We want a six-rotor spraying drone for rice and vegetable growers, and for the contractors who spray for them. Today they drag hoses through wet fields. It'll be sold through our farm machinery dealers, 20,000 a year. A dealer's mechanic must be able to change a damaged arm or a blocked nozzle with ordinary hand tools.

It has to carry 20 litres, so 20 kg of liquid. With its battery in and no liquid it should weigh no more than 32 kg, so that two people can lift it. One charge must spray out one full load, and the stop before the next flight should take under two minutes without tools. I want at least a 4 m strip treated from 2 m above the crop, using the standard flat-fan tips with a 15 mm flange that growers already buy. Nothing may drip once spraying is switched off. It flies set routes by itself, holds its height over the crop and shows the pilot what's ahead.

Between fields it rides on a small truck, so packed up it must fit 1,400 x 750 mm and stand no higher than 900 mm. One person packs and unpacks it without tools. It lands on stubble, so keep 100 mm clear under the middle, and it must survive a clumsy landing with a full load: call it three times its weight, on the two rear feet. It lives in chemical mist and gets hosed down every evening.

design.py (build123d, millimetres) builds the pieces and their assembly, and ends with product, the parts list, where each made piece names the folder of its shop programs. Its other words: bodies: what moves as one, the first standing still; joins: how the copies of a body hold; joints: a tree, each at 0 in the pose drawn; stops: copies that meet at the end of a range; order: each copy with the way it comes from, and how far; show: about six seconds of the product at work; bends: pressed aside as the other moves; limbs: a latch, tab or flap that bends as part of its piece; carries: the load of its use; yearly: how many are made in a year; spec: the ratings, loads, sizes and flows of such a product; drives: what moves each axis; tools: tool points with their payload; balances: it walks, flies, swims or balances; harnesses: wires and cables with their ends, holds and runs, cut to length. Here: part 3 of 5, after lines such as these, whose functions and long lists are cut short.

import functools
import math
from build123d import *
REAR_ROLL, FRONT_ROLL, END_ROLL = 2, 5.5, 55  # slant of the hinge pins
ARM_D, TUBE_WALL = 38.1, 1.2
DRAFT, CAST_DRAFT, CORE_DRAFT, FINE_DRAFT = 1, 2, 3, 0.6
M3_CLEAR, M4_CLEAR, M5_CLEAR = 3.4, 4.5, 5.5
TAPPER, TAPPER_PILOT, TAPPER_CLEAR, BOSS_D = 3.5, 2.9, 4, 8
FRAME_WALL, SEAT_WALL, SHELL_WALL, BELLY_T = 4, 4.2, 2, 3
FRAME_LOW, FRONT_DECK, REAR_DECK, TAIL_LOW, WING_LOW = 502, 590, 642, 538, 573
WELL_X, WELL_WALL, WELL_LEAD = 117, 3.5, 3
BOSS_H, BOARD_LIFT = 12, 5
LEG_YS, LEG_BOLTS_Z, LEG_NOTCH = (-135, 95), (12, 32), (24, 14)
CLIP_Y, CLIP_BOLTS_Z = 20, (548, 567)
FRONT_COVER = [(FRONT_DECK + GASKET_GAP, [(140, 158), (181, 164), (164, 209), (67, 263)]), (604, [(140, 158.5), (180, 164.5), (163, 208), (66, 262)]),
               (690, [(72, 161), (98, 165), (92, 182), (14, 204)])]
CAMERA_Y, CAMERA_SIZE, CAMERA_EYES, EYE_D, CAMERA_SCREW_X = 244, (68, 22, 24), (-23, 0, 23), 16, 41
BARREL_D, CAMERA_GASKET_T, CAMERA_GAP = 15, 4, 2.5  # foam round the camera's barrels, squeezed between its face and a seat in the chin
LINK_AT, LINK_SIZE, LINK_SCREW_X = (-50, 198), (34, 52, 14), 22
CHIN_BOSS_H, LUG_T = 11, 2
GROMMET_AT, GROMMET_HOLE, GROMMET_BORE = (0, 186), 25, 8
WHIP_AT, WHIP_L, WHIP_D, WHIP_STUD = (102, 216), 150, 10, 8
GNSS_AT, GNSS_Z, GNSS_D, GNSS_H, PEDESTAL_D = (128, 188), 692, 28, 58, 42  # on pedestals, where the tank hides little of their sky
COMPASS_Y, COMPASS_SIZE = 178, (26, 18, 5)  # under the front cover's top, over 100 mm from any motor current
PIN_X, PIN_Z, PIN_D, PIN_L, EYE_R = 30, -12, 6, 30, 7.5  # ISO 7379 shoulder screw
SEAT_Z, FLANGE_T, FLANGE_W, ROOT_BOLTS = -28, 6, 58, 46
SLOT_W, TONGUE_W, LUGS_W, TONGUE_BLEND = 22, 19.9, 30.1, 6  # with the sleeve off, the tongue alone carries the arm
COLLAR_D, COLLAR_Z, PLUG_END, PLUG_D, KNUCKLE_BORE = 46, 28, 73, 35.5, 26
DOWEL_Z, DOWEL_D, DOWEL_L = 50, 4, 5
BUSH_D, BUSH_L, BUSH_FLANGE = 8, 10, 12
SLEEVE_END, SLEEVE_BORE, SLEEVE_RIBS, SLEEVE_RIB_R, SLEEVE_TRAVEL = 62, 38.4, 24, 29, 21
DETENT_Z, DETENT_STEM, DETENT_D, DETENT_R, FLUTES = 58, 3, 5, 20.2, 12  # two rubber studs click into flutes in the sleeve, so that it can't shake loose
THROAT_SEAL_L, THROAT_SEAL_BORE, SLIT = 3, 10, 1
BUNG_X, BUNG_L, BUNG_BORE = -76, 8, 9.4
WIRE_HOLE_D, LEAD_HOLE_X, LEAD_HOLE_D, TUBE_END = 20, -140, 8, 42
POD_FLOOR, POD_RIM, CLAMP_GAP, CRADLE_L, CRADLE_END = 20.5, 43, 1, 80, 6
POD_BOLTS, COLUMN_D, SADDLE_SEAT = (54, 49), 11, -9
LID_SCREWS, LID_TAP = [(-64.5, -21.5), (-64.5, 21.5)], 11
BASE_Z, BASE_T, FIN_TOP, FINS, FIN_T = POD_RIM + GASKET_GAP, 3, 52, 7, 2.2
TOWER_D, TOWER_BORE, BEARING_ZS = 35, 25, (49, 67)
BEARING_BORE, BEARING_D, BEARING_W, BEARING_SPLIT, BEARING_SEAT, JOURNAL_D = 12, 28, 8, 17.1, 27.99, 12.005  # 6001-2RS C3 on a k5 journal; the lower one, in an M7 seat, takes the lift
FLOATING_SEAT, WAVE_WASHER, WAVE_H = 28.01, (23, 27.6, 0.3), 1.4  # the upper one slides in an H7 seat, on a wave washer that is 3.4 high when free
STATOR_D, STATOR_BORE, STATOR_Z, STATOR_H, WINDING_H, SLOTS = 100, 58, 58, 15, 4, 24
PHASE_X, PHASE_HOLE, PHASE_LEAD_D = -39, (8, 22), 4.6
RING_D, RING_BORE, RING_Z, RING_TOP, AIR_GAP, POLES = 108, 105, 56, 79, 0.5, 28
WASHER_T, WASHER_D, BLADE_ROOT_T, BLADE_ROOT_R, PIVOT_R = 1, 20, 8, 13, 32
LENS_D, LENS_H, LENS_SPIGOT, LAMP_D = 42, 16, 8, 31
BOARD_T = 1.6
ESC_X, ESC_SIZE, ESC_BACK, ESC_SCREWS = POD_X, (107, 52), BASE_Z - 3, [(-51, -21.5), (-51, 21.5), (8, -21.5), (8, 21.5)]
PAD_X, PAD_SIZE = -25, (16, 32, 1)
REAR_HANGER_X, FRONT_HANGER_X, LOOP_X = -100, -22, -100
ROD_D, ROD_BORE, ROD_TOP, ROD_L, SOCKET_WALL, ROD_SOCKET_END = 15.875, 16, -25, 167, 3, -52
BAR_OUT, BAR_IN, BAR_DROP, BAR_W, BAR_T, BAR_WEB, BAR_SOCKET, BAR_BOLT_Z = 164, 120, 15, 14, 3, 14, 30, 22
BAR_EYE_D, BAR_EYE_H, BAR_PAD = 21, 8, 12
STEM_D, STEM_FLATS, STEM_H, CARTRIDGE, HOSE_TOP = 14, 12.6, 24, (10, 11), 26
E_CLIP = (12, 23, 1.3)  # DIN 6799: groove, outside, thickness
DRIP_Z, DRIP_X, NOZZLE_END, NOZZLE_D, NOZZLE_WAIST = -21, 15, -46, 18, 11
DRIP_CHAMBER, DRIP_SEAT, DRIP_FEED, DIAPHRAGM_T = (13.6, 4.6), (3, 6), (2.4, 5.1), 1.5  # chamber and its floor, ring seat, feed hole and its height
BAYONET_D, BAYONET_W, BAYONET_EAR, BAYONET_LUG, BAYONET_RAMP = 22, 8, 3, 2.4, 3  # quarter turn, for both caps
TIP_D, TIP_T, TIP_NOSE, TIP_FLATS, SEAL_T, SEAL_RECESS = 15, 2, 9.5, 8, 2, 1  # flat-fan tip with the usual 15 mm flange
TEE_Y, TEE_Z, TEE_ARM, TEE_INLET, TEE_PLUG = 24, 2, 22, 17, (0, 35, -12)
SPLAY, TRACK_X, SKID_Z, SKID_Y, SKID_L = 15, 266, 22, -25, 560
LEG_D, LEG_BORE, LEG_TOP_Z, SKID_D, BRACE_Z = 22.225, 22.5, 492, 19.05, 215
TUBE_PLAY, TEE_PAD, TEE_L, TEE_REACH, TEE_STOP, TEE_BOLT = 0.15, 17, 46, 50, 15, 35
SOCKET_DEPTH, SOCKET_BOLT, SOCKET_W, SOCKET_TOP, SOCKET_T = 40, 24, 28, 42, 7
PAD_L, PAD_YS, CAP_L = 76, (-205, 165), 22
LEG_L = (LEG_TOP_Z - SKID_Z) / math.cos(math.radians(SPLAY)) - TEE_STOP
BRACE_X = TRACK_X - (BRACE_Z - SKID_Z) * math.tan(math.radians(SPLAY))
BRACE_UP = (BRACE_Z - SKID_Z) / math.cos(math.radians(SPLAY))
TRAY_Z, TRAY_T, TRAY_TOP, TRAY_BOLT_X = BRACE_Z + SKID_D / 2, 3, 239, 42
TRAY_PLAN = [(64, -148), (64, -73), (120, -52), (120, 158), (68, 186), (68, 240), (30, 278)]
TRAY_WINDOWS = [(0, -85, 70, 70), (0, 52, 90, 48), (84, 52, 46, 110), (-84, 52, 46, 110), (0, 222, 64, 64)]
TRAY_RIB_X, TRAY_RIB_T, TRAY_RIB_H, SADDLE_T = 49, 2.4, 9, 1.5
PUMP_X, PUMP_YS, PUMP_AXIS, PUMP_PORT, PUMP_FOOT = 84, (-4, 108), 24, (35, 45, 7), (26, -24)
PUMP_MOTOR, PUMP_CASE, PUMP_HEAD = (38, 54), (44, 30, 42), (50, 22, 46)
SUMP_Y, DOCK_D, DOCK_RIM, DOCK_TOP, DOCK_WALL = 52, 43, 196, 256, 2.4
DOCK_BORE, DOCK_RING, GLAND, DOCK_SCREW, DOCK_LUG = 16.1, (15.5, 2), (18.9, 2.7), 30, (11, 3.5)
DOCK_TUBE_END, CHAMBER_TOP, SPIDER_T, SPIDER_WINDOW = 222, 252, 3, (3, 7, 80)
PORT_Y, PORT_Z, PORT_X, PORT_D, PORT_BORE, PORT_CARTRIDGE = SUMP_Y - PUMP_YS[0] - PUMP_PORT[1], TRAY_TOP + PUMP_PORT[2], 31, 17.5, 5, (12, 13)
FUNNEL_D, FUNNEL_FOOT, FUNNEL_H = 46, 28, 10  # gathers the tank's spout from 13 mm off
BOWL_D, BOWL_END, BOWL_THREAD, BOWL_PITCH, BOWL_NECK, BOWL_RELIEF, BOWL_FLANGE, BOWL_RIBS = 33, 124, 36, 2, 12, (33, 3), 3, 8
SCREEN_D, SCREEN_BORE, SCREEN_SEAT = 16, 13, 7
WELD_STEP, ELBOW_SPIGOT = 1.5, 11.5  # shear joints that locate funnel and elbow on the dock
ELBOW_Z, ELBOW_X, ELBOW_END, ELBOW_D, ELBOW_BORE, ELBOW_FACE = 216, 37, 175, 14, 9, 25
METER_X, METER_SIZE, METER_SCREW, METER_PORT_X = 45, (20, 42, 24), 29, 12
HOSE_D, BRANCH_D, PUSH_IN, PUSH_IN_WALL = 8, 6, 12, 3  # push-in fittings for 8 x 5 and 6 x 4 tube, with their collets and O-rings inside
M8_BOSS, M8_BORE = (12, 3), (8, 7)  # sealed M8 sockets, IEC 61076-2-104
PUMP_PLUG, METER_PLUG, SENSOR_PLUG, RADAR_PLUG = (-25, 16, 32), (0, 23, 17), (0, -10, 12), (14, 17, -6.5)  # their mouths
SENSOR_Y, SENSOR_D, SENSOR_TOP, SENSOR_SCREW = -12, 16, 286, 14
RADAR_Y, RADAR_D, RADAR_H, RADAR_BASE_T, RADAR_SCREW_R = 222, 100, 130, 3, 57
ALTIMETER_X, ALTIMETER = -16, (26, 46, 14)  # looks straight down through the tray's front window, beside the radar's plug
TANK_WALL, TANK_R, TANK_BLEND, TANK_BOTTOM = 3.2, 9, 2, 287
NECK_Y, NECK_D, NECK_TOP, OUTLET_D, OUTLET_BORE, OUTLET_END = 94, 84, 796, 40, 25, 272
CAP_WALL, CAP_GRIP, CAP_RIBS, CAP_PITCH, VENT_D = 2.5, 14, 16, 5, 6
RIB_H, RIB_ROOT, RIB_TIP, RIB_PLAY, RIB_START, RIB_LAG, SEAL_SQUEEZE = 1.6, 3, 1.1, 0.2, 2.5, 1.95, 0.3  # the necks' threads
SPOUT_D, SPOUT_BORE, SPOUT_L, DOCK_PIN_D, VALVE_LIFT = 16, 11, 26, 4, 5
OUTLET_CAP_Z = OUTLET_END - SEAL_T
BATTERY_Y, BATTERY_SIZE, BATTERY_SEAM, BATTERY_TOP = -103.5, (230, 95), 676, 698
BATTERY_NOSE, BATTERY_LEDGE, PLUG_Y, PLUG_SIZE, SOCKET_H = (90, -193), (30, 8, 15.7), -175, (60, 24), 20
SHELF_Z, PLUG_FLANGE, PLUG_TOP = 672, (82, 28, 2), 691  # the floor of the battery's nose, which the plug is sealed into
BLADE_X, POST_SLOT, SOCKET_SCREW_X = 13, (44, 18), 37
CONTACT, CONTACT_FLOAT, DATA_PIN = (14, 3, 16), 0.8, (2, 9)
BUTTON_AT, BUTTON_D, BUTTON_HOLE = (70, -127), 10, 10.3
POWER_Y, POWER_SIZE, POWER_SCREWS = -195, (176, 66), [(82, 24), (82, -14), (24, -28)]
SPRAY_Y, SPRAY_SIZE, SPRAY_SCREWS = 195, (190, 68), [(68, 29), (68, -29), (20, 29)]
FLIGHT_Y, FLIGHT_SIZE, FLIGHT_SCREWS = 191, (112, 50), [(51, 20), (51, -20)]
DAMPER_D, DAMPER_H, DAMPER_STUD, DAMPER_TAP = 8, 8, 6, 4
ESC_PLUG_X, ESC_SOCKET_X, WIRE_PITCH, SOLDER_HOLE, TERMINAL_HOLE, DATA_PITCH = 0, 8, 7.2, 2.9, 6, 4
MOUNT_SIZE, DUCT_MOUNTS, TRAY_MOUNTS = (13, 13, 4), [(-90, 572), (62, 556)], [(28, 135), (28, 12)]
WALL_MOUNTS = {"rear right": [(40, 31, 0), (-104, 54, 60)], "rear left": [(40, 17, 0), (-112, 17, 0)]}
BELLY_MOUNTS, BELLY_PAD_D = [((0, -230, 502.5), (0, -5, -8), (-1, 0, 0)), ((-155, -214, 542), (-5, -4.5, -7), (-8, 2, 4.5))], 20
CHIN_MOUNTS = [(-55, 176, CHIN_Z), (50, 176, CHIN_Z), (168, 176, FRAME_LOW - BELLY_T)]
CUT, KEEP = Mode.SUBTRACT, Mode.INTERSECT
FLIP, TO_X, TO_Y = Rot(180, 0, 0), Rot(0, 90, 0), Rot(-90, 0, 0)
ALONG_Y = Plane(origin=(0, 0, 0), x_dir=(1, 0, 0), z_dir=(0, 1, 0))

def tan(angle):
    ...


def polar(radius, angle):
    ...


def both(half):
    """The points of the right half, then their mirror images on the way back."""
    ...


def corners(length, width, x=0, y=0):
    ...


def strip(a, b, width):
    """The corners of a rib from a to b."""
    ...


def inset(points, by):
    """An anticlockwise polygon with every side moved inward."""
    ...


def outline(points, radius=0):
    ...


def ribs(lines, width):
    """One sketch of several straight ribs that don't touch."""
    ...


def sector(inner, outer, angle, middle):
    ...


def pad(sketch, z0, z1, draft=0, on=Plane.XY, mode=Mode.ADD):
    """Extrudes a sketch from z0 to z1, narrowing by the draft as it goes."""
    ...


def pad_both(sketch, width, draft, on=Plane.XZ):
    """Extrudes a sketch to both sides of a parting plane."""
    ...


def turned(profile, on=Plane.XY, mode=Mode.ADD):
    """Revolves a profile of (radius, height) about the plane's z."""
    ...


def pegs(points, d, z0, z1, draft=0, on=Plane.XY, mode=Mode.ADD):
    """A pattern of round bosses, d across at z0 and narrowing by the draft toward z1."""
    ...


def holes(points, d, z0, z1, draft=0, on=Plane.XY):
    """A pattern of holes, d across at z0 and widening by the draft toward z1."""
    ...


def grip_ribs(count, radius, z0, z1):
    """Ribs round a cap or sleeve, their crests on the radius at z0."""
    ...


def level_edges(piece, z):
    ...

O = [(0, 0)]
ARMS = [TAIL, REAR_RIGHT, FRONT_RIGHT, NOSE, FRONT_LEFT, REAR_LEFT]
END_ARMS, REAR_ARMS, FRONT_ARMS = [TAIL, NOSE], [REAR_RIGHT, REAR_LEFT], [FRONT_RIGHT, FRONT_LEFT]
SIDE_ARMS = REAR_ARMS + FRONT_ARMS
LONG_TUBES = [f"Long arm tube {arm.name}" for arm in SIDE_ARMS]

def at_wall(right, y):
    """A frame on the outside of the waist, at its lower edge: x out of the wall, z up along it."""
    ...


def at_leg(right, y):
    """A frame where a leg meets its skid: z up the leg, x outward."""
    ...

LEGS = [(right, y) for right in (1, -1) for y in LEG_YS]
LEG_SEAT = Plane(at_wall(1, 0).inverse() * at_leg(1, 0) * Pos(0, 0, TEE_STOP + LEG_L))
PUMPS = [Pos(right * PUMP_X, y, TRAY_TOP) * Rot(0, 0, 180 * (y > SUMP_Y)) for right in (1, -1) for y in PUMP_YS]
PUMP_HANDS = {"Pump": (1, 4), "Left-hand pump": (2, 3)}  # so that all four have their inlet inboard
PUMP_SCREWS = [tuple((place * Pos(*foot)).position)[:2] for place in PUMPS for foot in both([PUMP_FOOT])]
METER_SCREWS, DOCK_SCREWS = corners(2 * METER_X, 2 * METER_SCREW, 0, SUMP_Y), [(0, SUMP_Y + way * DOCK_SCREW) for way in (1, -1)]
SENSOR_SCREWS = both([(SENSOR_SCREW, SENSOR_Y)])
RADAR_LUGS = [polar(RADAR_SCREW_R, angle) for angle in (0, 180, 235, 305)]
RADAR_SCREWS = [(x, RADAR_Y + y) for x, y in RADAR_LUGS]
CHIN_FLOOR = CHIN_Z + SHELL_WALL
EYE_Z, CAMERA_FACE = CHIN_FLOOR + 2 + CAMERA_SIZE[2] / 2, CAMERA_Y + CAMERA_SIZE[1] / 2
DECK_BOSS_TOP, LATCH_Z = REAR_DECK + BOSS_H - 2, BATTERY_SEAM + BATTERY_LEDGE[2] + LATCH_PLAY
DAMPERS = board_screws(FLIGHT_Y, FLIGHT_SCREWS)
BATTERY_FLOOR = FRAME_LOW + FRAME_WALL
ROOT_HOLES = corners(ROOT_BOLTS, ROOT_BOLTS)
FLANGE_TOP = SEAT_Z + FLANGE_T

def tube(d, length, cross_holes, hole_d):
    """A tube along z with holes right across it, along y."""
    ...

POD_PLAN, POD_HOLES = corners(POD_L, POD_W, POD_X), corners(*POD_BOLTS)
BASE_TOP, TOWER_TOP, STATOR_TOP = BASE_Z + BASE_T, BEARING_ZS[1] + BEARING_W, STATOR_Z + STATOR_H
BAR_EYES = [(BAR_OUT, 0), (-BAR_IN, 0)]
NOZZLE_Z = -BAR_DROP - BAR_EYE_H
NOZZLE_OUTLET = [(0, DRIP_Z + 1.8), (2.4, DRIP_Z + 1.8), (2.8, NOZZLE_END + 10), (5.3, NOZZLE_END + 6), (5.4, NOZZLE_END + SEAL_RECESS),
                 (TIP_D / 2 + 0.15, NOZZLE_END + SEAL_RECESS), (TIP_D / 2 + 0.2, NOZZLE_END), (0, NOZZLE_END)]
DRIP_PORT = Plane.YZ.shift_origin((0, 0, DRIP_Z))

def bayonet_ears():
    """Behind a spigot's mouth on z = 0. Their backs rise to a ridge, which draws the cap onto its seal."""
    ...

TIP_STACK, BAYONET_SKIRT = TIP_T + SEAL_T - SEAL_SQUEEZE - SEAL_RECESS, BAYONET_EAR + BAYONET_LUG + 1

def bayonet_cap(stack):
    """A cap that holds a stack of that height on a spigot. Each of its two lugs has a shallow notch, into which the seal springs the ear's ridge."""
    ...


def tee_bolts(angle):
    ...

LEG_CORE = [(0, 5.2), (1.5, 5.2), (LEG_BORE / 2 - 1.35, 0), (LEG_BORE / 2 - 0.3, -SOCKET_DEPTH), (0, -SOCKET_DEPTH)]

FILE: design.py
def make_leg_socket(machined=True):
    """Bolted to the inside of the frame's wall; the wall's lower edge stands on its ledge."""
    r, face, back = LEG_D / 2 + SOCKET_WALL + 0.3, -FRAME_WALL, -FRAME_WALL - SOCKET_T
    bolts = [(0, z) for z in LEG_BOLTS_Z]
    cross = Plane(LEG_SEAT.from_local_coords((0, 0, -SOCKET_BOLT)), z_dir=(0, 1, 0))
    with BuildPart() as socket:
        turned([(0, 10), (1, 10), (r - 1.5, 2.8), (r, 0), (r, -SOCKET_DEPTH), (0, -SOCKET_DEPTH)], LEG_SEAT)
        pad_both(outline([(back + 2, -14), (face + 1, -14), (face + 3, -4), (face + 3, SOCKET_TOP), (back, SOCKET_TOP), (back, 0)]), SOCKET_W, CAST_DRAFT)
        pad_both(outline([(face - 19, -4), (face - 2, -8), (face - 2, LEG_BOLTS_Z[0] - 1)]), 4, CORE_DRAFT)
        pad(outline(corners(10, 2 * SOCKET_W, face + 5)), 0, SOCKET_TOP + 1, mode=CUT)
        for way in (1, -1):
            pegs(O, 10.5, way * 8, way * TEE_PAD, CORE_DRAFT, cross)
        if machined:
            turned([(0, LEG_BORE / 2 / tan(59)), (LEG_BORE / 2, 0), (LEG_BORE / 2, -SOCKET_DEPTH), (0, -SOCKET_DEPTH)], LEG_SEAT, CUT)
            holes(O, M4_CLEAR, -TEE_PAD, TEE_PAD, on=cross)
            holes(bolts, 5, face, back - 1, on=Plane.YZ)
        else:
            turned(LEG_CORE, LEG_SEAT, CUT)
    return socket.part


FOOT_HOLE, LEG_HOLES = TEE_BOLT - TEE_STOP, [BRACE_UP - TEE_STOP, LEG_L - SOCKET_BOLT]
SKID_HOLES = [y - SKID_Y + SKID_L / 2 for y in LEG_YS]
BRACE_L = 2 * (BRACE_X - TEE_STOP)
BRACE_HOLES = [TEE_BOLT - TEE_STOP, BRACE_L - TEE_BOLT + TEE_STOP]
BRACE_TRAY_HOLES = [BRACE_L / 2 - TRAY_BOLT_X, BRACE_L / 2 + TRAY_BOLT_X]


def make_leg():
    with BuildPart() as leg:
        add(tube(LEG_D, LEG_L, LEG_HOLES, M4_CLEAR))
        holes([(0, FOOT_HOLE)], M4_CLEAR, -LEG_D, LEG_D, on=Plane.YZ)
    return leg.part


def make_skid():
    return tube(SKID_D, SKID_L, SKID_HOLES, M4_CLEAR)


def make_cross_brace():
    with BuildPart() as brace:
        add(tube(SKID_D, BRACE_L, BRACE_HOLES, M4_CLEAR))
        holes([(0, z) for z in BRACE_TRAY_HOLES], M4_CLEAR, -SKID_D, SKID_D, on=Plane.YZ)
    return brace.part


def make_skid_pad():
    with BuildPart() as piece:
        turned([(0, -PAD_L / 2), (SKID_Z - 2, -PAD_L / 2), (SKID_Z, 0), (SKID_Z - 2, PAD_L / 2), (0, PAD_L / 2)])
        fillet([e for end in (0, -1) for e in piece.edges().group_by(Axis.Z)[end]], 7)
        holes(O, SKID_D - 1, -PAD_L, PAD_L)
    return piece.part


def make_skid_cap():
    with BuildPart() as cap:
        pegs(O, SKID_D + 2 * SOCKET_WALL, -CAP_L, SOCKET_WALL, DRAFT)
        fillet(cap.edges().group_by(Axis.Z)[-1], 4)
        holes(O, SKID_D - 0.8, 0, -CAP_L)
    return cap.part


TRAY_BOLTS = [(x, y) for y in LEG_YS for x in (TRAY_BOLT_X, -TRAY_BOLT_X)]


def make_pump_tray():
    floor = TRAY_Z + TRAY_T
    bosses = PUMP_SCREWS + METER_SCREWS + DOCK_SCREWS + SENSOR_SCREWS + RADAR_SCREWS
    with BuildPart() as bays:
        with BuildSketch(mode=Mode.PRIVATE) as plan:
            add(outline(inset(both(TRAY_PLAN), TRAY_T), 9))
            add(ribs([((x, 2 * TRAY_PLAN[0][1]), (x, TRAY_PLAN[-1][1])) for x in (TRAY_RIB_X, -TRAY_RIB_X)], TRAY_RIB_T), mode=CUT)
        pad(plan.sketch, floor, floor + TRAY_RIB_H, -DRAFT)
        fillet(level_edges(bays, floor), TRAY_T / 2)
    with BuildPart() as tray:
        pad(outline(both(TRAY_PLAN), 10), TRAY_Z, floor + TRAY_RIB_H, DRAFT)
        add(bays.part, mode=CUT)
        for x, y, length, width in TRAY_WINDOWS:
            pad(outline(corners(length, width, x, y), 10), TRAY_Z, floor, -CORE_DRAFT, mode=CUT)
        pegs(bosses, BOSS_D - 0.5, floor, TRAY_TOP, DRAFT)
        holes(bosses, TAPPER_PILOT - 0.1, floor - 0.5, TRAY_TOP, FINE_DRAFT)
        holes(TRAY_BOLTS, M4_CLEAR, TRAY_Z, floor, DRAFT)
    return tray.part


# ======== Tank dock, strainer and drain, all about the axis of the tank's spout ========
# The liquid falls past the valve pin into the screen, passes out through it, and rises round the dock's centre tube to the four ports.
BOWL_MINOR, BOWL_SEAT = BOWL_THREAD - 1.1 * BOWL_PITCH, DOCK_RIM - SEAL_T + SEAL_SQUEEZE
SCREEN_Z, SCREEN_TOP = BOWL_END + BOWL_FLANGE, DOCK_TUBE_END + SCREEN_SEAT
PORTS, TUBE_R, SCREEN_R = both([(PORT_Y, PORT_Z)]), DOCK_BORE / 2 + DOCK_WALL, SCREEN_D / 2 + 0.05
DOCK_CORE = [(0, DOCK_RIM), (BOWL_MINOR / 2 + 0.1, DOCK_RIM), (BOWL_MINOR / 2 - 0.5, CHAMBER_TOP - 1), (BOWL_MINOR / 2 - 1.5, CHAMBER_TOP), (TUBE_R + 1.3, CHAMBER_TOP),
             (TUBE_R + 0.3, CHAMBER_TOP - 1), (TUBE_R, DOCK_TUBE_END), (SCREEN_R + 0.1, DOCK_TUBE_END), (SCREEN_R, SCREEN_TOP), (SPIDER_WINDOW[1] + 0.35, SCREEN_TOP),
             (SPIDER_WINDOW[1] + 0.25, TRAY_TOP - SPIDER_T), (0, TRAY_TOP - SPIDER_T)]

def make_tank_dock(threaded=True):
    bore, lean = DOCK_BORE / 2, tan(FINE_DRAFT)
    feet = [(0, way * DOCK_SCREW) for way in (1, -1)]
    with BuildPart() as dock:
        for end in (DOCK_TOP, DOCK_RIM):
            pegs(O, DOCK_D, TRAY_TOP, end, FINE_DRAFT)
        pad(outline(corners(DOCK_LUG[0], 2 * DOCK_SCREW + DOCK_LUG[0]), 3), TRAY_TOP, TRAY_TOP + DOCK_LUG[1], DRAFT)
        for way in (1, -1):
            pegs(PORTS, PORT_D, 0, way * PORT_X, FINE_DRAFT, Plane.YZ)
        pegs([(0, ELBOW_Z)], ELBOW_D + 1, 0, ELBOW_FACE, FINE_DRAFT, Plane.YZ)
        pegs(O, FUNNEL_FOOT + 2 * WELD_STEP, DOCK_TOP, DOCK_TOP + WELD_STEP, DRAFT)
        holes(O, FUNNEL_FOOT, DOCK_TOP, DOCK_TOP + WELD_STEP, CORE_DRAFT)
        holes([(0, ELBOW_Z)], ELBOW_SPIGOT, ELBOW_FACE - WELD_STEP, ELBOW_FACE, DRAFT, Plane.YZ)
        # from above, the socket for the spout with the O-ring's gland; from below, the ring chamber and the centre tube with the screen's seat
        turned([(0, TRAY_TOP), (bore - (DOCK_TOP - TRAY_TOP) * lean, TRAY_TOP), (bore, DOCK_TOP - GLAND[1]), (GLAND[0] / 2, DOCK_TOP - GLAND[1]), (GLAND[0] / 2, DOCK_TOP), (0, DOCK_TOP)], mode=CUT)
        turned(DOCK_CORE, mode=CUT)
        for angle in (90, 210, 330):
            pad(sector(*SPIDER_WINDOW, angle), TRAY_TOP, TRAY_TOP - SPIDER_T, -DRAFT, mode=CUT)
        pegs(O, DOCK_PIN_D, OUTLET_CAP_Z + VALVE_LIFT, TRAY_TOP, -FINE_DRAFT)  # lifts the tank's valve off its seat
        for way in (1, -1):
            holes(PORTS, PORT_BORE, way * bore, way * PORT_X, FINE_DRAFT, Plane.YZ)
            holes(PORTS, PORT_CARTRIDGE[0] - 0.04, way * (PORT_X - PORT_CARTRIDGE[1]), way * PORT_X, on=Plane.YZ)
        holes([(0, ELBOW_Z)], ELBOW_BORE, TUBE_R, ELBOW_FACE, FINE_DRAFT, Plane.YZ)
        holes(feet, TAPPER_CLEAR, TRAY_TOP, TRAY_TOP + DOCK_LUG[1], DRAFT)
        if threaded:
            holes(O, BOWL_THREAD, DOCK_RIM, DOCK_RIM + BOWL_NECK)
    return dock.part


def make_dock_funnel():
    """Welded onto the dock, where it closes the O-ring's gland."""
    bore, foot, rim = DOCK_BORE / 2, FUNNEL_FOOT / 2, FUNNEL_D / 2
    with BuildPart() as funnel:
        turned([(bore, 0), (foot, 0), (foot + 0.1, 2), (rim - 0.1, FUNNEL_H - 2), (rim, FUNNEL_H), (rim - DOCK_WALL, FUNNEL_H), (bore + 0.1, 1.2)])
    return funnel.part


def make_strainer_bowl(threaded=True):
    r, under, screen = BOWL_D / 2, BOWL_SEAT - BOWL_FLANGE, SCREEN_R
    crest, top, relief, sump = BOWL_THREAD / 2, BOWL_SEAT + BOWL_NECK, BOWL_SEAT + BOWL_RELIEF[1], SCREEN_Z + SCREEN_SEAT
    neck = [(BOWL_RELIEF[0] / 2, BOWL_SEAT), (BOWL_RELIEF[0] / 2, relief), (crest, relief), (crest, top - 1), (crest - 1, top)] if threaded else [(crest + 0.4, BOWL_SEAT), (crest + 0.2, top)]
    with BuildPart() as bowl:
        turned([(0, BOWL_END), (screen + DOCK_WALL, BOWL_END), (screen + DOCK_WALL + 0.2, sump - 1), (r - 0.6, sump + 4), (r, under), (DOCK_D / 2 - 0.6, under),
                (DOCK_D / 2 - 0.5, BOWL_SEAT), *neck, (0, top)])
        for z in (BOWL_END, sump - 1, sump + 4):
            fillet(level_edges(bowl, z), DOCK_WALL)
        grip_ribs(BOWL_RIBS, r + 1.2, under, sump + 6)
        turned([(0, SCREEN_Z), (screen, SCREEN_Z), (screen + 0.1, sump), (r - 0.6 - DOCK_WALL, sump + 5), (r + 0.2 - DOCK_WALL, top), (0, top)], mode=CUT)
        fillet(level_edges(bowl, sump + 5), DOCK_WALL)
    return bowl.part


ELBOW_PORT = Plane((0, 0, ELBOW_Z), z_dir=(-1, 0, 0))
ELBOW_REACH = ELBOW_X - ELBOW_FACE + WELD_STEP
ELBOW_INLET = [(0, 0), (ELBOW_BORE / 2 - 0.7, 0), (ELBOW_BORE / 2 - 0.3, ELBOW_REACH), (0, ELBOW_REACH)]
ELBOW_OUTLET = [(0, ELBOW_Z + ELBOW_BORE / 2 + 0.5), (ELBOW_BORE / 2, ELBOW_Z + ELBOW_BORE / 2 + 0.5), *[(r, z - NOZZLE_END + ELBOW_END) for r, z in NOZZLE_OUTLET[-4:]]]


def make_drain_elbow():
    """Welded to the dock. A nozzle cap with a blank in it closes its mouth; without the cap, the tank runs empty."""
    r, leg, top = NOZZLE_D / 2, ELBOW_D / 2 + 0.5, ELBOW_Z + ELBOW_D / 2 + 0.8
    with BuildPart() as elbow:
        turned([(0, top), (leg - 0.6, top), (leg, top - 0.6), (leg, ELBOW_END + 10), (r, ELBOW_END + 7), (r, ELBOW_END), (0, ELBOW_END)])
        pegs(O, ELBOW_D, 0, ELBOW_REACH - WELD_STEP, on=ELBOW_PORT)
        pegs(O, ELBOW_SPIGOT, 0, ELBOW_REACH, on=ELBOW_PORT)
        add(Pos(0, 0, ELBOW_END) * FLIP * bayonet_ears())
        turned(ELBOW_OUTLET, mode=CUT)
        turned(ELBOW_INLET, ELBOW_PORT, CUT)
    return elbow.part


# ======== Circuit boards ========
def board_outline(size, notches=()):
    with BuildSketch() as sketch:
        RectangleRounded(*size, 6 if notches else 3)
        for x, y in notches:
            with Locations((x, y + math.copysign(4, y))):
                RectangleRounded(COLUMN_D + 2, COLUMN_D + 10, 5, mode=CUT)
    return sketch.sketch


def board(size, screws, notches=()):
    with BuildPart() as bare:
        pad(board_outline(size, notches), 0, BOARD_T)
        holes(screws, 3.2, 0, BOARD_T)
    return bare.part


def make_motor_controller_board():
    with BuildPart() as bare:
        add(board(ESC_SIZE, [(x - ESC_X, y) for x, y in ESC_SCREWS], [(x - ESC_X, y) for x, y in POD_HOLES + LID_SCREWS]))
        holes([(PHASE_X - ESC_X, k * WIRE_PITCH) for k in (-1, 0, 1)], SOLDER_HOLE, 0, BOARD_T)
    return bare.part


def make_distribution_board():
    with BuildPart() as bare:
        add(board(POWER_SIZE, [(x, -y) for x, y in both(POWER_SCREWS)]))
        holes(both([(BLADE_X, POWER_Y - PLUG_Y)]), TERMINAL_HOLE, 0, BOARD_T)
    return bare.part


def make_spray_board():
    return board(SPRAY_SIZE, [(x, -y) for x, y in both(SPRAY_SCREWS)])


def make_flight_board():
    return board(FLIGHT_SIZE, both(FLIGHT_SCREWS))


# ======== Bought units ========
def block(size, x=0, y=0, z=0, radius=2, mode=Mode.ADD):
    return pad(outline(corners(size[0], size[1], x, y), radius), z, z + size[2], mode=mode)


def lugs(points, z):
    """Screw lugs on a strap between two points."""
    with BuildSketch() as strap:
        Polygon(*strip(*points, 9), align=None)
        with Locations(*points):
            Circle(4.5)
            Circle(TAPPER_CLEAR / 2, mode=CUT)
    return pad(strap.sketch, z, z + LUG_T)


def m8_socket(mouth, out):
    face = Plane(mouth, z_dir=out)
    pegs(O, M8_BOSS[0], 0, -2 * M8_BOSS[1], on=face)
    holes(O, M8_BORE[0], 0, -M8_BORE[1], on=face)


def push_in(mouth, out, d, length=0):
    """A port that grips and seals a tube or stem of outside diameter d."""
    face = Plane(mouth, z_dir=out)
    if length:
        pegs(O, d + 2 * PUSH_IN_WALL, -2, -length, on=face)
    pegs(O, d + PUSH_IN_WALL, 0, -2, on=face)
    holes(O, d + 0.1, 0, -PUSH_IN, on=face)


def make_stator():
    with BuildPart() as stator:
        with BuildSketch(Plane.XY.offset(STATOR_Z)):
            Circle(STATOR_D / 2)
            Circle(STATOR_BORE / 2 + 0.03, mode=CUT)
            with PolarLocations(STATOR_D / 2, SLOTS, 180 / SLOTS):
                Rectangle(8, 2, mode=CUT)
        extrude(amount=STATOR_H)
        with BuildSketch(Plane.XY.offset(STATOR_Z - WINDING_H)):
            with PolarLocations(-PHASE_X + 0.5, SLOTS):
                Rectangle(13, 7.6)
        extrude(amount=STATOR_H + 2 * WINDING_H)
    return stator.part


def make_magnet_ring():
    inner = STATOR_D / 2 + AIR_GAP
    with BuildPart() as ring:
        turned([(RING_BORE / 2, RING_Z), (RING_D / 2, RING_Z), (RING_D / 2, RING_TOP), (RING_BORE / 2, RING_TOP)])
        with BuildSketch(Plane.XY.offset(STATOR_Z)):
            with PolarLocations(inner + 1.2, POLES):
                Rectangle(2.4, 9)
        extrude(amount=STATOR_H)
    return ring.part


def make_ring(bore, outside, height):
    with BuildPart() as ring:
        with BuildSketch():
            Circle(outside / 2)
            Circle(bore / 2, mode=CUT)
        extrude(amount=height)
    return ring.part


def ball_track(play=0.0):
    """The balls, drawn as one ridge of the outer ring, run in the inner ring's groove"""
    r, middle = BEARING_SPLIT / 2, BEARING_W / 2
    return corners(1.2 + 2 * play, 1.6 + 2 * play, r, middle)


def make_bearing_outer():
    with BuildPart() as ring:
        add(make_ring(BEARING_SPLIT + 0.5, BEARING_D, BEARING_W))
        chamfer(ring.edges().filter_by(GeomType.CIRCLE).group_by(SortBy.RADIUS)[-1], 0.3)
        turned(ball_track())
    return ring.part


def make_bearing_inner():
    with BuildPart() as ring:
        add(make_ring(BEARING_BORE, BEARING_SPLIT, BEARING_W))
        turned(ball_track(0.05), mode=CUT)
    return ring.part


def make_bearing_spacer():
    return make_ring(BEARING_BORE + 0.1, BEARING_BORE + 4, BEARING_ZS[1] - BEARING_ZS[0] - BEARING_W)


def make_hinge_bush():
    with BuildPart() as bush:
        r = PIN_D / 2 + 0.025
        turned([(r, 1 - BUSH_L), (BUSH_D / 2, 1 - BUSH_L), (BUSH_D / 2, 0), (BUSH_FLANGE / 2, 0), (BUSH_FLANGE / 2, 1), (r, 1)])
    return bush.part


def make_sleeve_detent():
    with BuildPart() as stud:
        pegs(O, DETENT_D, PLUG_D / 2, DETENT_R)
        fillet(stud.edges().group_by(Axis.Z)[-1], 2.2)
        pegs(O, DETENT_STEM + 0.2, PLUG_D / 2, PLUG_D / 2 - 3)
    return stud.part


def make_wave_washer():
    bore, outside, sheet = WAVE_WASHER
    with BuildPart() as washer:
        rims = [Edge.make_spline([(*polar(d / 2, a), (WAVE_H - sheet) / 2 * (1 + polar(1, 3 * a)[0])) for a in range(0, 360, 15)], periodic=True) for d in (bore, outside)]
        extrude(Face.make_surface_from_curves(*rims), amount=sheet, dir=(0, 0, 1))
    return washer.part


def make_thermal_pad():
    with BuildPart() as piece:
        block(PAD_SIZE, radius=1)
    return piece.part


def make_arm_lamp():
    with BuildPart() as lamp:
        pegs(O, LAMP_D, -BOARD_T, 0)
        pegs([polar(7, 120 * k) for k in range(3)], 5, 0, 2.5, 15)
    return lamp.part


def make_solenoid_tee():
    across = Plane.YZ.shift_origin((0, TEE_Y, TEE_Z))
    with BuildPart() as valve:
        pegs([(0, TEE_Y)], 17, TEE_Z - 3, TEE_Z - 22)
        pad(outline([(BAR_PAD, BAR_BOLT_Z + 5), (BAR_PAD, BAR_BOLT_Z - 3), (BAR_PAD + 1, TEE_Z - 2), (TEE_Y - 4, TEE_Z - 2), (TEE_Y - 4, TEE_Z + 2), (BAR_PAD + LUG_T, TEE_Z + 6),
                     (BAR_PAD + LUG_T, BAR_BOLT_Z + 5)]), -5, 5, on=Plane.YZ)
        holes([(0, BAR_BOLT_Z)], M3_CLEAR, 0, -BAR_PAD - LUG_T, on=Plane.XZ)
        for way in (1, -1):
            push_in((way * TEE_ARM, TEE_Y, TEE_Z), (way, 0, 0), BRANCH_D, TEE_ARM)
        push_in((0, TEE_Y, TEE_INLET), (0, 0, 1), HOSE_D, TEE_INLET - TEE_Z + 3)
        m8_socket(TEE_PLUG, (0, 1, 0))
        holes(O, 4, -TEE_ARM, TEE_ARM, on=across)
        holes([(0, TEE_Y)], 5, TEE_Z, TEE_INLET)
    return valve.part


DRIP_STACK = DIAPHRAGM_T - SEAL_SQUEEZE


def make_drip_stop():
    """Its sprung plunger holds the diaphragm on the seat, and gives 2 mm above 0.7 bar; drawn shut, the spring left out"""
    with BuildPart() as valve:
        add([bayonet_cap(DRIP_STACK), make_ring(NOZZLE_D + 0.1, BAYONET_D + 2, 0.7)])
        turned([(0, -1), (8.5, -1), (8, -8), (6.5, -10), (6.5, -17), (5, -18), (0, -18)])
        turned([(DRIP_SEAT[1] / 2 + 0.5, 0), (DRIP_CHAMBER[0] / 2, 0), (DRIP_CHAMBER[0] / 2 - 1, -2), (DRIP_SEAT[1] / 2 + 0.5, -2)], mode=CUT)
    return valve.part


def make_diaphragm():
    with BuildPart() as disc:
        pegs(O, NOZZLE_D, 0, DIAPHRAGM_T)
    return disc.part


def make_cartridge(size, tube_d):
    """Its collar stands on z = 0. The toothed steel ring that bites into the moulding is left out"""
    with BuildPart() as cartridge:
        pegs(O, size[0], 0, -size[1])
        push_in((0, 0, HOSE_TOP - STEM_H), (0, 0, 1), tube_d)
        holes(O, tube_d - 2, 0, -size[1])
    return cartridge.part


def make_spray_tip(blank=False):
    inside = [(0, -7), (0, -10)] if blank else [(0.4, -8), (0.4, -10)]
    with BuildPart() as tip:
        turned([(TIP_NOSE / 2 - 1, -10), (TIP_NOSE / 2, -9), (TIP_NOSE / 2, 0), (TIP_D / 2, 0), (TIP_D / 2, TIP_T), (2.5, TIP_T), (2.5, -6), *inside])
        if not blank:
            pad(outline([(-1, -10.5), (1, -10.5), (0, -8.2)]), -TIP_D, TIP_D, on=Plane.YZ, mode=CUT)
        for way in (1, -1):
            block((TIP_D, 2, 10), 0, way * (TIP_FLATS / 2 + 1), -10, 0, CUT)
    return tip.part


PUMP_SHAFT = ALONG_Y.shift_origin((0, 0, PUMP_AXIS))


def make_pump():
    """Right hand: it draws through the stem at -x, which plugs into a flow meter, and delivers at +x."""
    reach, y, z = PUMP_PORT
    with BuildPart() as pump:
        turned([(0, -PUMP_MOTOR[1]), (PUMP_MOTOR[0] / 2 - 2, -PUMP_MOTOR[1]), (PUMP_MOTOR[0] / 2, 2 - PUMP_MOTOR[1]), (PUMP_MOTOR[0] / 2, 2), (0, 2)], PUMP_SHAFT)
        pad(outline(corners(PUMP_HEAD[0], PUMP_CASE[2]), 7), 4 - PUMP_MOTOR[1], 14 - PUMP_MOTOR[1], on=PUMP_SHAFT)
        pad(outline(corners(PUMP_CASE[0], PUMP_CASE[2]), 8), 1, 1 + PUMP_CASE[1], on=PUMP_SHAFT)
        pad(outline(corners(PUMP_HEAD[0], PUMP_HEAD[2]), 5), 1 + PUMP_CASE[1], 1 + PUMP_CASE[1] + PUMP_HEAD[1], on=PUMP_SHAFT)
        lugs(both([PUMP_FOOT]), 0)
        block((24, 30, 10), 0, PUMP_FOOT[1])
        pegs([(y, z)], HOSE_D, 0, METER_X + METER_PORT_X - PUSH_IN - PUMP_X, on=Plane.YZ)
        push_in(PUMP_PORT, (1, 0, 0), HOSE_D, reach)
        holes([(y, z)], 5, -PUMP_X, reach, on=Plane.YZ)
        m8_socket(PUMP_PLUG, (-1, 0, 0))
        turned([(0, -PUMP_MOTOR[1]), (2.55, -PUMP_MOTOR[1]), (2.55, -44), (12, -44), (12, -6), (2.55, -6), (2.55, 8), (12, 8), (12, 24), (0, 24)], PUMP_SHAFT, CUT)
    return pump.part


def make_left_hand_pump():
    with BuildPart() as pump:
        add(make_pump())
        mirror(about=Plane.YZ, mode=Mode.REPLACE)
    return pump.part


def make_pump_rotor():
    with BuildPart() as rotor:
        turned([(0, -PUMP_MOTOR[1]), (2.5, -PUMP_MOTOR[1]), (2.5, -43.8), (11.5, -43.8), (11.5, -6.2), (2.5, -6.2), (2.5, 22), (0, 22)], PUMP_SHAFT)
        pegs([(1.5, 0)], 16, 12, 20, on=PUMP_SHAFT)
    return rotor.part


def make_flow_meter():
    """Two straight measuring tubes, from the stems at -x to the push-in ports at +x."""
    tubes, stem = both([(PORT_Y, PUMP_PORT[2])]), -METER_PORT_X - PUSH_IN
    with BuildPart() as meter:
        block(METER_SIZE, radius=3)
        lugs([(0, -METER_SCREW), (0, METER_SCREW)], 0)
        pegs(tubes, HOSE_D, 0, stem, on=Plane.YZ)
        for way, port in zip((1, -1), tubes):
            push_in((METER_PORT_X, *port), (1, 0, 0), HOSE_D)
            m8_socket((0, way * METER_PLUG[1], METER_PLUG[2]), (0, way, 0))
        holes(tubes, PORT_BORE, stem, METER_PORT_X, on=Plane.YZ)
    return meter.part


def make_strainer_screen():
    """Its cage; the mesh in the windows is left out"""
    length = SCREEN_TOP - SCREEN_Z
    with BuildPart() as screen:
        add(make_ring(SCREEN_BORE, SCREEN_D, length))
        for plane in (Plane.XZ, Plane.YZ):
            pad(outline(corners(7, length - 3 * SCREEN_SEAT, 0, length / 2)), -SCREEN_D, SCREEN_D, on=plane, mode=CUT)
    return screen.part


def make_outlet_valve():
    plug, inside = OUTLET_BORE / 2 - 0.1, SEAL_T + TANK_WALL + 0.3
    with BuildPart() as valve:
        turned([(5, 0), (OUTLET_D / 2 - 0.5, 0), (OUTLET_D / 2 - 0.5, SEAL_T), (plug, SEAL_T), (plug, inside), (plug + 0.5, inside), (12, inside + 3), (12, 34),
                (0, 36), (0, 33), (10, 32), (10, 6), (5, 3)])
        for plane in (Plane.XZ, Plane.YZ):
            pad(outline(corners(8, 22, 0, 18), 2), -13, 13, on=plane, mode=CUT)
    return valve.part


def make_level_sensor():
    with BuildPart() as sensor:
        lugs(both([(SENSOR_SCREW, 0)]), 0)
        pegs(O, SENSOR_D, 0, SENSOR_TOP - TRAY_TOP)
        chamfer(sensor.edges().group_by(Axis.Z)[-1], 1)
        m8_socket(SENSOR_PLUG, (0, -1, 0))
    return sensor.part


def radar_flange():
    with BuildSketch() as sketch:
        Circle(RADAR_D / 2 + 3)
        with Locations(*RADAR_LUGS):
            Circle(6)
            Circle(TAPPER_CLEAR / 2, mode=CUT)
    return sketch.sketch


def make_radar_base():
    with BuildPart() as base:
        pad(radar_flange(), 0, RADAR_BASE_T)
        turned([(0, 0), (RADAR_D / 2 - 2.5, 0), (RADAR_D / 2 - 3, 8), (24, 8), (24, 28), (0, 28)])
        holes(O, 10.1, 6, 28)
        block((14, 8, 13), RADAR_PLUG[0], RADAR_PLUG[1] + 7, -13, 1)
        block(ALTIMETER, ALTIMETER_X, 0, -ALTIMETER[2])
        m8_socket(RADAR_PLUG, (0, -1, 0))
    return base.part


def make_radar_scanner():
    with BuildPart() as scanner:
        turned([(0, 6), (5, 6), (5, 28.5), (22, 28.5), (22, 33), (0, 33)])
        block((74, 16, 76), z=33, radius=3)
    return scanner.part


def make_radar_dome():
    with BuildPart() as dome:
        pegs(O, RADAR_D, 0, RADAR_H, 1.5)
        fillet(dome.edges().group_by(Axis.Z)[-1], 18)
        offset(amount=-SHELL_WALL, openings=dome.faces().sort_by(Axis.Z)[0])
        pad(radar_flange(), 0, SHELL_WALL)
        holes(O, RADAR_D - 2 * SHELL_WALL, SHELL_WALL, 0, 8)
    return dome.part


def make_camera():
    with BuildPart() as camera:
        block(CAMERA_SIZE, z=2, radius=3)
        lugs(both([(CAMERA_SCREW_X, 0)]), CHIN_BOSS_H + 1)
        pegs([(x, CHIN_FLOOR - EYE_Z) for x in CAMERA_EYES], BARREL_D, 0, CAMERA_SIZE[1] / 2 + 4, on=ALONG_Y)
    return camera.part


def make_radio_link():
    with BuildPart() as link:
        block(LINK_SIZE, z=4)
        lugs(both([(LINK_SCREW_X, 0)]), CHIN_BOSS_H + 1)
    return link.part


def make_whip_antenna():
    with BuildPart() as whip:
        turned([(0, 9), (WHIP_STUD / 2, 9), (WHIP_STUD / 2, 0), (7, 0), (7, -16), (WHIP_D / 2, -22), (WHIP_D / 2 - 1, 2 - WHIP_L), (2, -WHIP_L), (0, -WHIP_L)])
    return whip.part


def make_satellite_antenna():
    r = GNSS_D / 2
    with BuildPart() as antenna:
        turned([(0, -9), (WHIP_STUD / 2, -9), (WHIP_STUD / 2, 0), (r, 0), (r, 8), (r - 0.6, 8.6), (r - 1.5, GNSS_H), (0, GNSS_H)])
        fillet(antenna.edges().group_by(Axis.Z)[-1], 5)
    return antenna.part


def make_compass():
    with BuildPart() as compass:
        block(COMPASS_SIZE)
    return compass.part


def make_grommet(hole, bore, outside, panel, flange):
    r, neck, rim = bore / 2, hole / 2, outside / 2
    with BuildPart() as grommet:
        turned([(r, flange), (rim - 0.7, flange), (rim, flange - 0.7), (rim, 0), (neck, 0), (neck, -panel), (rim, -panel), (rim, 0.7 - panel - flange),
                (rim - 0.7, -panel - flange), (r, -panel - flange)])
    return grommet.part


def make_vent_valve():
    r = VENT_D / 2 + 0.2
    with BuildPart() as valve:
        turned([(1, -CAP_WALL - 1), (r + 2, -CAP_WALL - 1), (r + 2, -CAP_WALL), (r, -CAP_WALL), (r, 0), (r + 0.6, 0), (0.8, 8), (0, 8), (0, 7), (1, 0)])
    return valve.part


def make_board_damper():
    with BuildPart() as damper:
        pegs(O, DAMPER_D, 0, DAMPER_H)
        pegs(O, 3, 0, -DAMPER_STUD)
        holes(O, 3, DAMPER_H - DAMPER_TAP, DAMPER_H)
    return damper.part


def make_saddle_washer():
    with BuildPart() as washer:
        pad(outline(corners(16, 12), 2), -SADDLE_T, 3)
        holes([(0, SKID_D / 2)], SKID_D, -SKID_D, SKID_D, on=Plane.YZ)
        holes(O, M4_CLEAR, -SADDLE_T, 3)
    return washer.part


def make_tie_mount():
    with BuildPart() as mount:
        block((*MOUNT_SIZE[:2], 1.4), radius=1.5)
        block((5, 7, MOUNT_SIZE[2]), radius=0.8)
        block((6, 4, 1.5), z=1.4, radius=0, mode=CUT)
    return mount.part


CELLS = (218, 84, 158)
POWER_BACK, SPRAY_BACK = (deck - FRAME_WALL - BOARD_LIFT - 1 for deck in (REAR_DECK, FRONT_DECK))
FLIGHT_Z = FRONT_DECK + DAMPER_H
BLADES, DATA_PINS = both([(BLADE_X, 0)]), [(0, DATA_PITCH / 2), (0, -DATA_PITCH / 2)]


def make_cell_stack():
    with BuildPart() as stack:
        block(CELLS, radius=5)
        pad(ribs([both([(CELLS[0] / 2, CELLS[1] * (k / 14 - 0.5))]) for k in range(1, 14)], 0.6), CELLS[2] - 2, CELLS[2], mode=CUT)
        block((100, 56, 26), z=CELLS[2] - 2)  # the management board under its cover
    return stack.part


def make_battery_socket():
    with BuildPart() as socket:
        block((*PLUG_SIZE, SOCKET_H))
        lugs(both([(SOCKET_SCREW_X, 0)]), DECK_BOSS_TOP - REAR_DECK)
        pegs(BLADES, 14, 0, POWER_BACK - REAR_DECK)
        holes(BLADES, 5, 0, POWER_BACK - REAR_DECK)
        for x, _ in BLADES:
            block(CONTACT, x, 0, SOCKET_H, 0)
        chamfer(socket.edges().group_by(Axis.Z)[-1], 1.2)
        pegs(DATA_PINS, DATA_PIN[0], POWER_BACK - REAR_DECK, SOCKET_H)
        pegs(DATA_PINS, DATA_PIN[0], SOCKET_H, SOCKET_H + DATA_PIN[1], CORE_DRAFT)
    return socket.part


def make_battery_plug():
    """Its contacts are sprung and float, so that the well's guide ribs, and not the blades, take the battery's side loads."""
    mouth, room = SOCKET_H + 1, [size + 2 * CONTACT_FLOAT for size in CONTACT]
    with BuildPart() as plug:
        block((*PLUG_SIZE, PLUG_TOP - REAR_DECK - mouth), z=mouth)
        block(PLUG_FLANGE, z=SHELF_Z - REAR_DECK, radius=6)
        holes(both([(SOCKET_SCREW_X, 0)]), TAPPER_CLEAR, 0, PLUG_TOP)
        block((DATA_PIN[0] + 2 * CONTACT_FLOAT, 2 * DATA_PITCH, DATA_PIN[1]), z=mouth, radius=1, mode=CUT)
        for x, _ in BLADES:
            block(room, x, 0, SOCKET_H, 0, CUT)
            pad(outline(corners(*room[:2], x)), mouth + 4, mouth, -30, mode=CUT)
            for way in (1, -1):  # contact leaves
                pegs([(way * room[1], mouth + 9)], 2 * room[1] - CONTACT[1], x - 6, x + 6, on=Plane.YZ)
    return plug.part


def make_push_button():
    with BuildPart() as button:
        turned([(0, -12), (BUTTON_D / 2, -12), (BUTTON_D / 2, 0), (7, 0), (7, 1), (5.5, 2), (4, 2), (4, 3), (0, 3.4)])
    return button.part


# ======== Standard fasteners ========
CAP_HEADS = {3: (5.5, 2.5), 4: (7, 3), 5: (8.5, 4)}  # ISO 4762: head, key
BUTTON_HEADS = {3: (5.7, 2), 5: (9.5, 3)}  # ISO 7380
LOCKNUTS = {3: (5.5, 2.4, 4), 4: (7, 3.2, 5), 5: (8, 4.7, 6.2)}  # ISO 10511: flats, hexagon, height


def hexagon(flats):
    with BuildSketch() as sketch:
        RegularPolygon(flats / 2, 6, major_radius=False)
    return sketch.sketch


def shank(d, length):
    return [(0, -length), (0.38 * d, -length), (d / 2, 0.12 * d - length), (d / 2, 0)]


def make_cap_screw(d, length):
    head, key = CAP_HEADS[d]
    with BuildPart() as screw:
        turned([*shank(d, length), (head / 2, 0), (head / 2, 0.9 * d), (0.45 * head, d), (0, d)])
        pad(hexagon(key), 0.45 * d, d, mode=CUT)
    return screw.part


def make_button_screw(d, length):
    head, key = BUTTON_HEADS[d]
    with BuildPart() as screw:
        turned([*shank(d, length), (head / 2, 0), (head / 2, 0.08 * d), (0.45 * head, 0.22 * d), (0.21 * head, 0.55 * d), (0, 0.55 * d)])
        pad(hexagon(key), 0.22 * d, d, mode=CUT)
    return screw.part


def make_tapping_screw(d, length):
    with BuildPart() as screw:
        turned([(0, -length), (0.1 * d, -length), (d / 2, 0.8 * d - length), (d / 2, 0), (0.95 * d, 0), (0.95 * d, 0.48 * d), (0.62 * d, 0.83 * d), (0, 0.83 * d)])
        for size in ((d, 0.22 * d, d), (0.22 * d, d, d)):
            block(size, z=0.38 * d, radius=0, mode=CUT)
    return screw.part


def make_shoulder_screw(length):
    """ISO 7379, 6 mm shoulder, M5."""
    with BuildPart() as screw:
        turned([(0, -9.5), (2, -9.5), (2.5, -9), (2.5, -2.4), (1.93, -2.4), (1.93, 0), (PIN_D / 2, 0), (PIN_D / 2, length), (5, length), (5, length + 4.1), (4.6, length + 4.5), (0, length + 4.5)])
        pad(hexagon(3), length + 2.1, length + 4.5, mode=CUT)
    return screw.part


def make_locknut(d):
    flats, high, top = LOCKNUTS[d]
    with BuildPart() as nut:
        pad(hexagon(flats), 0, high)
        pegs(O, 0.94 * flats, high, top, 15)
        holes(O, d, 0, top)
    return nut.part


def make_dowel():
    with BuildPart() as dowel:
        pegs(O, DOWEL_D, 0, DOWEL_L)
        chamfer(dowel.edges().filter_by(GeomType.CIRCLE), 0.4)
    return dowel.part


def make_o_ring(bore, cord):
    with BuildPart() as ring:
        Torus((bore + cord) / 2, cord / 2)
    return ring.part


def make_thin_nut(d, flats):
    with BuildPart() as nut:
        pad(hexagon(flats), 0, d / 2)
        holes(O, d, 0, d / 2)
    return nut.part


def make_e_clip():
    groove, outside, thickness = E_CLIP
    with BuildPart() as clip:
        add(make_ring(groove, outside, thickness))
        pad(outline(both([(0.43 * groove, 0), (0.43 * groove, 0.35 * groove), (0.7 * groove, outside / 2)])), 0, thickness, on=Plane.XY.rotated((0, 0, -90)), mode=CUT)
    return clip.part


# ======== Where every copy stands: for each piece, (what it belongs to, place) ========
def on_hinges(*places):
    return [(arm.name, arm.at_hinge * place) for arm in ARMS for place in places]


def on_pods(*places, arms=ARMS):
    return [(arm.name, arm.at_pod * place) for arm in arms for place in places]


def on_rotors(*places, arms=ARMS):
    return [(arm.name, arm.at_rotor * place) for arm in arms for place in places]


def on_pivots(*places, arms=ARMS):
    return on_rotors(*[Rot(0, 0, half) * Pos(PIVOT_R, 0, 0) * place for half in (0, 180) for place in places], arms=arms)


def on_valves(place):
    return [(arm.name, arm.at_bar * Rot(0, 0, 90 - 90 * arm.hose_side) * place) for arm in SIDE_ARMS]


def on_nozzles(place):
    return [(arm.name, arm.at_bar * Pos(x, y, NOZZLE_Z) * Rot(0, 0, 90 - 90 * arm.hose_side) * place) for arm in SIDE_ARMS for x, y in BAR_EYES]


def on_pumps(hand):
    return [(f"pump {k}", PUMPS[k - 1]) for k in PUMP_HANDS[hand]]


def at(tag, points, z, turn=Rot(0, 0, 0)):
    return [(tag, Pos(x, y, z) * turn) for x, y in points]


def spots(points, z, turn=Rot(0, 0, 0)):
    return [Pos(x, y, z) * turn for x, y in points]


def tube_place(arm):
    """The wire hole looks up into the pod."""
    return arm.name, arm.at_hinge * Pos(0, 0, COLLAR_Z) * Rot(0, 0, 90 - 90 * arm.side)


HERE = Pos(0, 0, 0)
PIN_AXIS = Pos(PIN_X, 0, PIN_Z)
SKID_TEES = [at_leg(*leg) * Location(Plane((0, 0, 0), x_dir=(0, 0, 1), z_dir=(0, 1, 0))) for leg in LEGS]
BRACE_TEES = [at_leg(*leg) * Pos(0, 0, BRACE_UP) * Rot(0, 0, 180) for leg in LEGS]
SKIDS = [at_leg(right, SKID_Y) * Location(Plane((0, -right * SKID_L / 2, 0), x_dir=(0, 0, 1), z_dir=(0, right, 0))) for right in (1, -1)]
GEAR_BOLTS = [(tag, place * Pos(x, 0, z)) for places, angle, tags in ((SKID_TEES, 90, ("skid", "foot")), (BRACE_TEES, 90 - SPLAY, ("knee", "brace")))
              for place in places for (x, z), tag in zip(tee_bolts(angle), tags)]
GEAR_BOLTS += [("hip", at_leg(*leg) * Pos(0, 0, TEE_STOP + LEG_HOLES[-1])) for leg in LEGS]
CLIP_BOLTS = [at_wall(right, CLIP_Y) * Pos(0, 0, z - FRAME_LOW) * TO_X for right in (1, -1) for z in CLIP_BOLTS_Z]

COLLARS = [(arm.name, arm.at_pod * Pos(REAR_HANGER_X, 0, 0)) for arm in REAR_ARMS]
LOOPS = [(arm.name, arm.at_pod * Pos(LOOP_X, 0, 0) * Rot(90 - END_ROLL, 0, 0)) for arm in END_ARMS]
TIP_Z, DRIP_CAP = NOZZLE_END - TIP_STACK, Location(DRIP_PORT.offset(DRIP_X + DRIP_STACK)) * Rot(0, 0, 90) * FLIP
SUMP, DRAIN_CAP = Pos(0, SUMP_Y, 0), Pos(ELBOW_X, SUMP_Y, ELBOW_END - TIP_STACK)
PINS = [(arm.name, arm.at_hinge * PIN_AXIS * Rot(-90 * arm.side, 0, 0)) for arm in ARMS]

PLACES = {
    "Centre frame": [("body", HERE)],
    "Rear cover": [("body", HERE)],
    "Front cover": [("body", HERE)],
    "Cover gasket": at("body", O, FRONT_DECK),
    "Rear shell": [("body", HERE)],
    "Front shell": [("body", HERE)],
    "Arm clip": [("body", at_wall(right, CLIP_Y)) for right in (1, -1)],
    "Tank": [("tank", HERE)],
    "Filler cap": at("cap", [(0, NECK_Y)], NECK_TOP + SEAL_T - SEAL_SQUEEZE, FLIP),
    "Vent valve": at("cap", [(0, NECK_Y)], NECK_TOP + SEAL_T - SEAL_SQUEEZE, FLIP),
    "Filler seal": at("cap", [(0, NECK_Y)], NECK_TOP - SEAL_SQUEEZE),
    "Outlet cap": at("tank", [(0, SUMP_Y)], OUTLET_CAP_Z),
    "Outlet valve": at("tank", [(0, SUMP_Y)], OUTLET_CAP_Z),
    "Battery case": [("battery", HERE)],
    "Battery lid": [("battery", HERE)],
    "Battery handle": at("battery", [(0, BATTERY_Y)], BATTERY_TOP),
    "Cell stack": at("battery", [(0, BATTERY_Y)], BATTERY_FLOOR + CAP_WALL),
    "Battery plug": at("battery", [(0, PLUG_Y)], REAR_DECK),
    "Battery button": at("battery", [BUTTON_AT], BATTERY_TOP),
    "Button nut": at("battery", [BUTTON_AT], BATTERY_TOP - CAP_WALL, FLIP),
    "Battery socket": at("body", [(0, PLUG_Y)], REAR_DECK),
    "Battery latch": [("body", HERE)],
    "Terminal screw": at("body", both([(BLADE_X, PLUG_Y)]), POWER_BACK - BOARD_T, FLIP),
    "Distribution board": at("body", [(0, POWER_Y)], POWER_BACK, FLIP),
    "Spray board": at("body", [(0, SPRAY_Y)], SPRAY_BACK, FLIP),
    "Flight board": at("body", [(0, FLIGHT_Y)], FLIGHT_Z),
    "Board damper": at("body", DAMPERS, FRONT_DECK),
    "Damper screw": at("body", DAMPERS, FLIGHT_Z + BOARD_T),
    "Satellite antenna": at("body", both([GNSS_AT]), GNSS_Z),
    "Compass": at("body", [(0, COMPASS_Y)], FRONT_COVER[-1][0] - SHELL_WALL, FLIP),
    "Camera": at("body", [(0, CAMERA_Y)], CHIN_FLOOR),
    "Camera gasket": at("body", [(0, CAMERA_FACE)], EYE_Z, TO_Y),
    "Radio link": at("body", [LINK_AT], CHIN_FLOOR),
    "Whip antenna": at("body", both([WHIP_AT]), FRAME_LOW - BELLY_T),
    "Antenna nut": at("whip", both([WHIP_AT]), FRAME_LOW) + at("satellite", both([GNSS_AT]), GNSS_Z - SHELL_WALL, FLIP),
    "Grommet": at("body", [GROMMET_AT], CHIN_FLOOR),
    "Tie mount": [(side, Pos(right * (WELL_X + WELL_WALL), y, FRAME_LOW) * Rot(0, right * FINE_DRAFT, 0) * Pos(0, 0, z - FRAME_LOW) * Rot(0, right * 90, 0))
                  for side, right in (("right", 1), ("left", -1)) for y, z in DUCT_MOUNTS] + at("tray", TRAY_MOUNTS, TRAY_Z + TRAY_T, Rot(0, 0, 180))
    + [(name, at_wall(1, y) * Pos(0, 0, z) * TO_X * Rot(0, 0, 180 - climb)) for name, mounts in WALL_MOUNTS.items() for y, z, climb in mounts]
    + [("belly", Location(Plane(place, x_dir=Vector(along).cross(Vector(facing)), z_dir=facing))) for place, facing, along in BELLY_MOUNTS]
    + [("chin", Pos(place) * Rot(0, 0, 90) * FLIP) for place in CHIN_MOUNTS],
    "Hinge root": on_hinges(HERE),
    "Nut plate": on_hinges(Pos(0, 0, SEAT_Z - SEAT_WALL) * FLIP),
    "Root screw": on_hinges(*spots(ROOT_HOLES, FLANGE_TOP)),
    "Throat seal": on_hinges(Pos(0, 0, SEAT_Z - THROAT_SEAL_L)),
    "Hinge pin": [(tag, place * Pos(0, 0, -PIN_L / 2)) for tag, place in PINS],
    "Hinge washer": [(tag, place * Pos(0, 0, -PIN_L / 2) * FLIP) for tag, place in PINS],
    "Hinge nut": [(tag, place * Pos(0, 0, -PIN_L / 2 - WASHER_T) * FLIP) for tag, place in PINS],
    "Hinge bush": [(tag, place * turn * Pos(0, 0, TONGUE_W / 2)) for tag, place in PINS for turn in (HERE, FLIP)],
    "Arm knuckle": on_hinges(HERE),
    "Tube dowel": on_hinges(*[Pos(0, 0, DOWEL_Z) * Rot(way * 90, 0, 0) * Pos(0, 0, ARM_D / 2 - 0.1 - DOWEL_L) for way in (1, -1)]),
    "Sleeve detent": on_hinges(*[Pos(0, 0, DETENT_Z) * Rot(way * 90, 0, 0) for way in (1, -1)]),
    "Locking sleeve": on_hinges(HERE),
    "Sleeve stop": on_hinges(Pos(0, 0, SLEEVE_END + SLEEVE_TRAVEL)),
    **{name: [tube_place(arm)] for name, arm in zip(LONG_TUBES, SIDE_ARMS)},
    "Short arm tube": [tube_place(arm) for arm in END_ARMS],
    "Cable bung": on_pods(Pos(BUNG_X, 0, 0) * TO_X),
    "Lead grommet": on_pods(Pos(LEAD_HOLE_X, 0, -ARM_D / 2) * FLIP, arms=SIDE_ARMS),
    "Port seal": on_pods(HERE),
    "Controller housing": on_pods(HERE),
    "Housing gasket": on_pods(Pos(0, 0, POD_RIM)),
    "Motor saddle": on_pods(HERE, arms=END_ARMS + REAR_ARMS),
    "Hanger saddle": on_pods(HERE, arms=FRONT_ARMS),
    "Motor screw": on_pods(*spots(POD_HOLES, SADDLE_SEAT, FLIP)),
    "Lid screw": on_pods(*spots(LID_SCREWS, BASE_TOP)),
    "Motor base": on_pods(HERE),
    "Phase grommet": on_pods(Pos(PHASE_X, 0, BASE_Z)),
    "Motor controller board": on_pods(Pos(ESC_X, 0, ESC_BACK) * FLIP),
    "Thermal pad": on_pods(Pos(PAD_X, 0, ESC_BACK)),
    "Controller screw": on_pods(*spots(ESC_SCREWS, ESC_BACK - BOARD_T, FLIP)),
    "Stator": on_pods(HERE),
    "Bearing outer ring": on_pods(*[Pos(0, 0, z) for z in BEARING_ZS]),
    "Bearing inner ring": on_pods(*[Pos(0, 0, z) for z in BEARING_ZS]),
    "Bearing spacer": on_pods(Pos(0, 0, BEARING_ZS[0] + BEARING_W)),
    "Wave washer": on_pods(Pos(0, 0, BEARING_ZS[1] - WAVE_H)),
    "Lamp lens": on_pods(Pos(TUBE_END, 0, 0) * TO_X),
    "Arm lamp": on_pods(Pos(TUBE_END, 0, 0) * TO_X),
    "Motor bell": on_rotors(HERE),
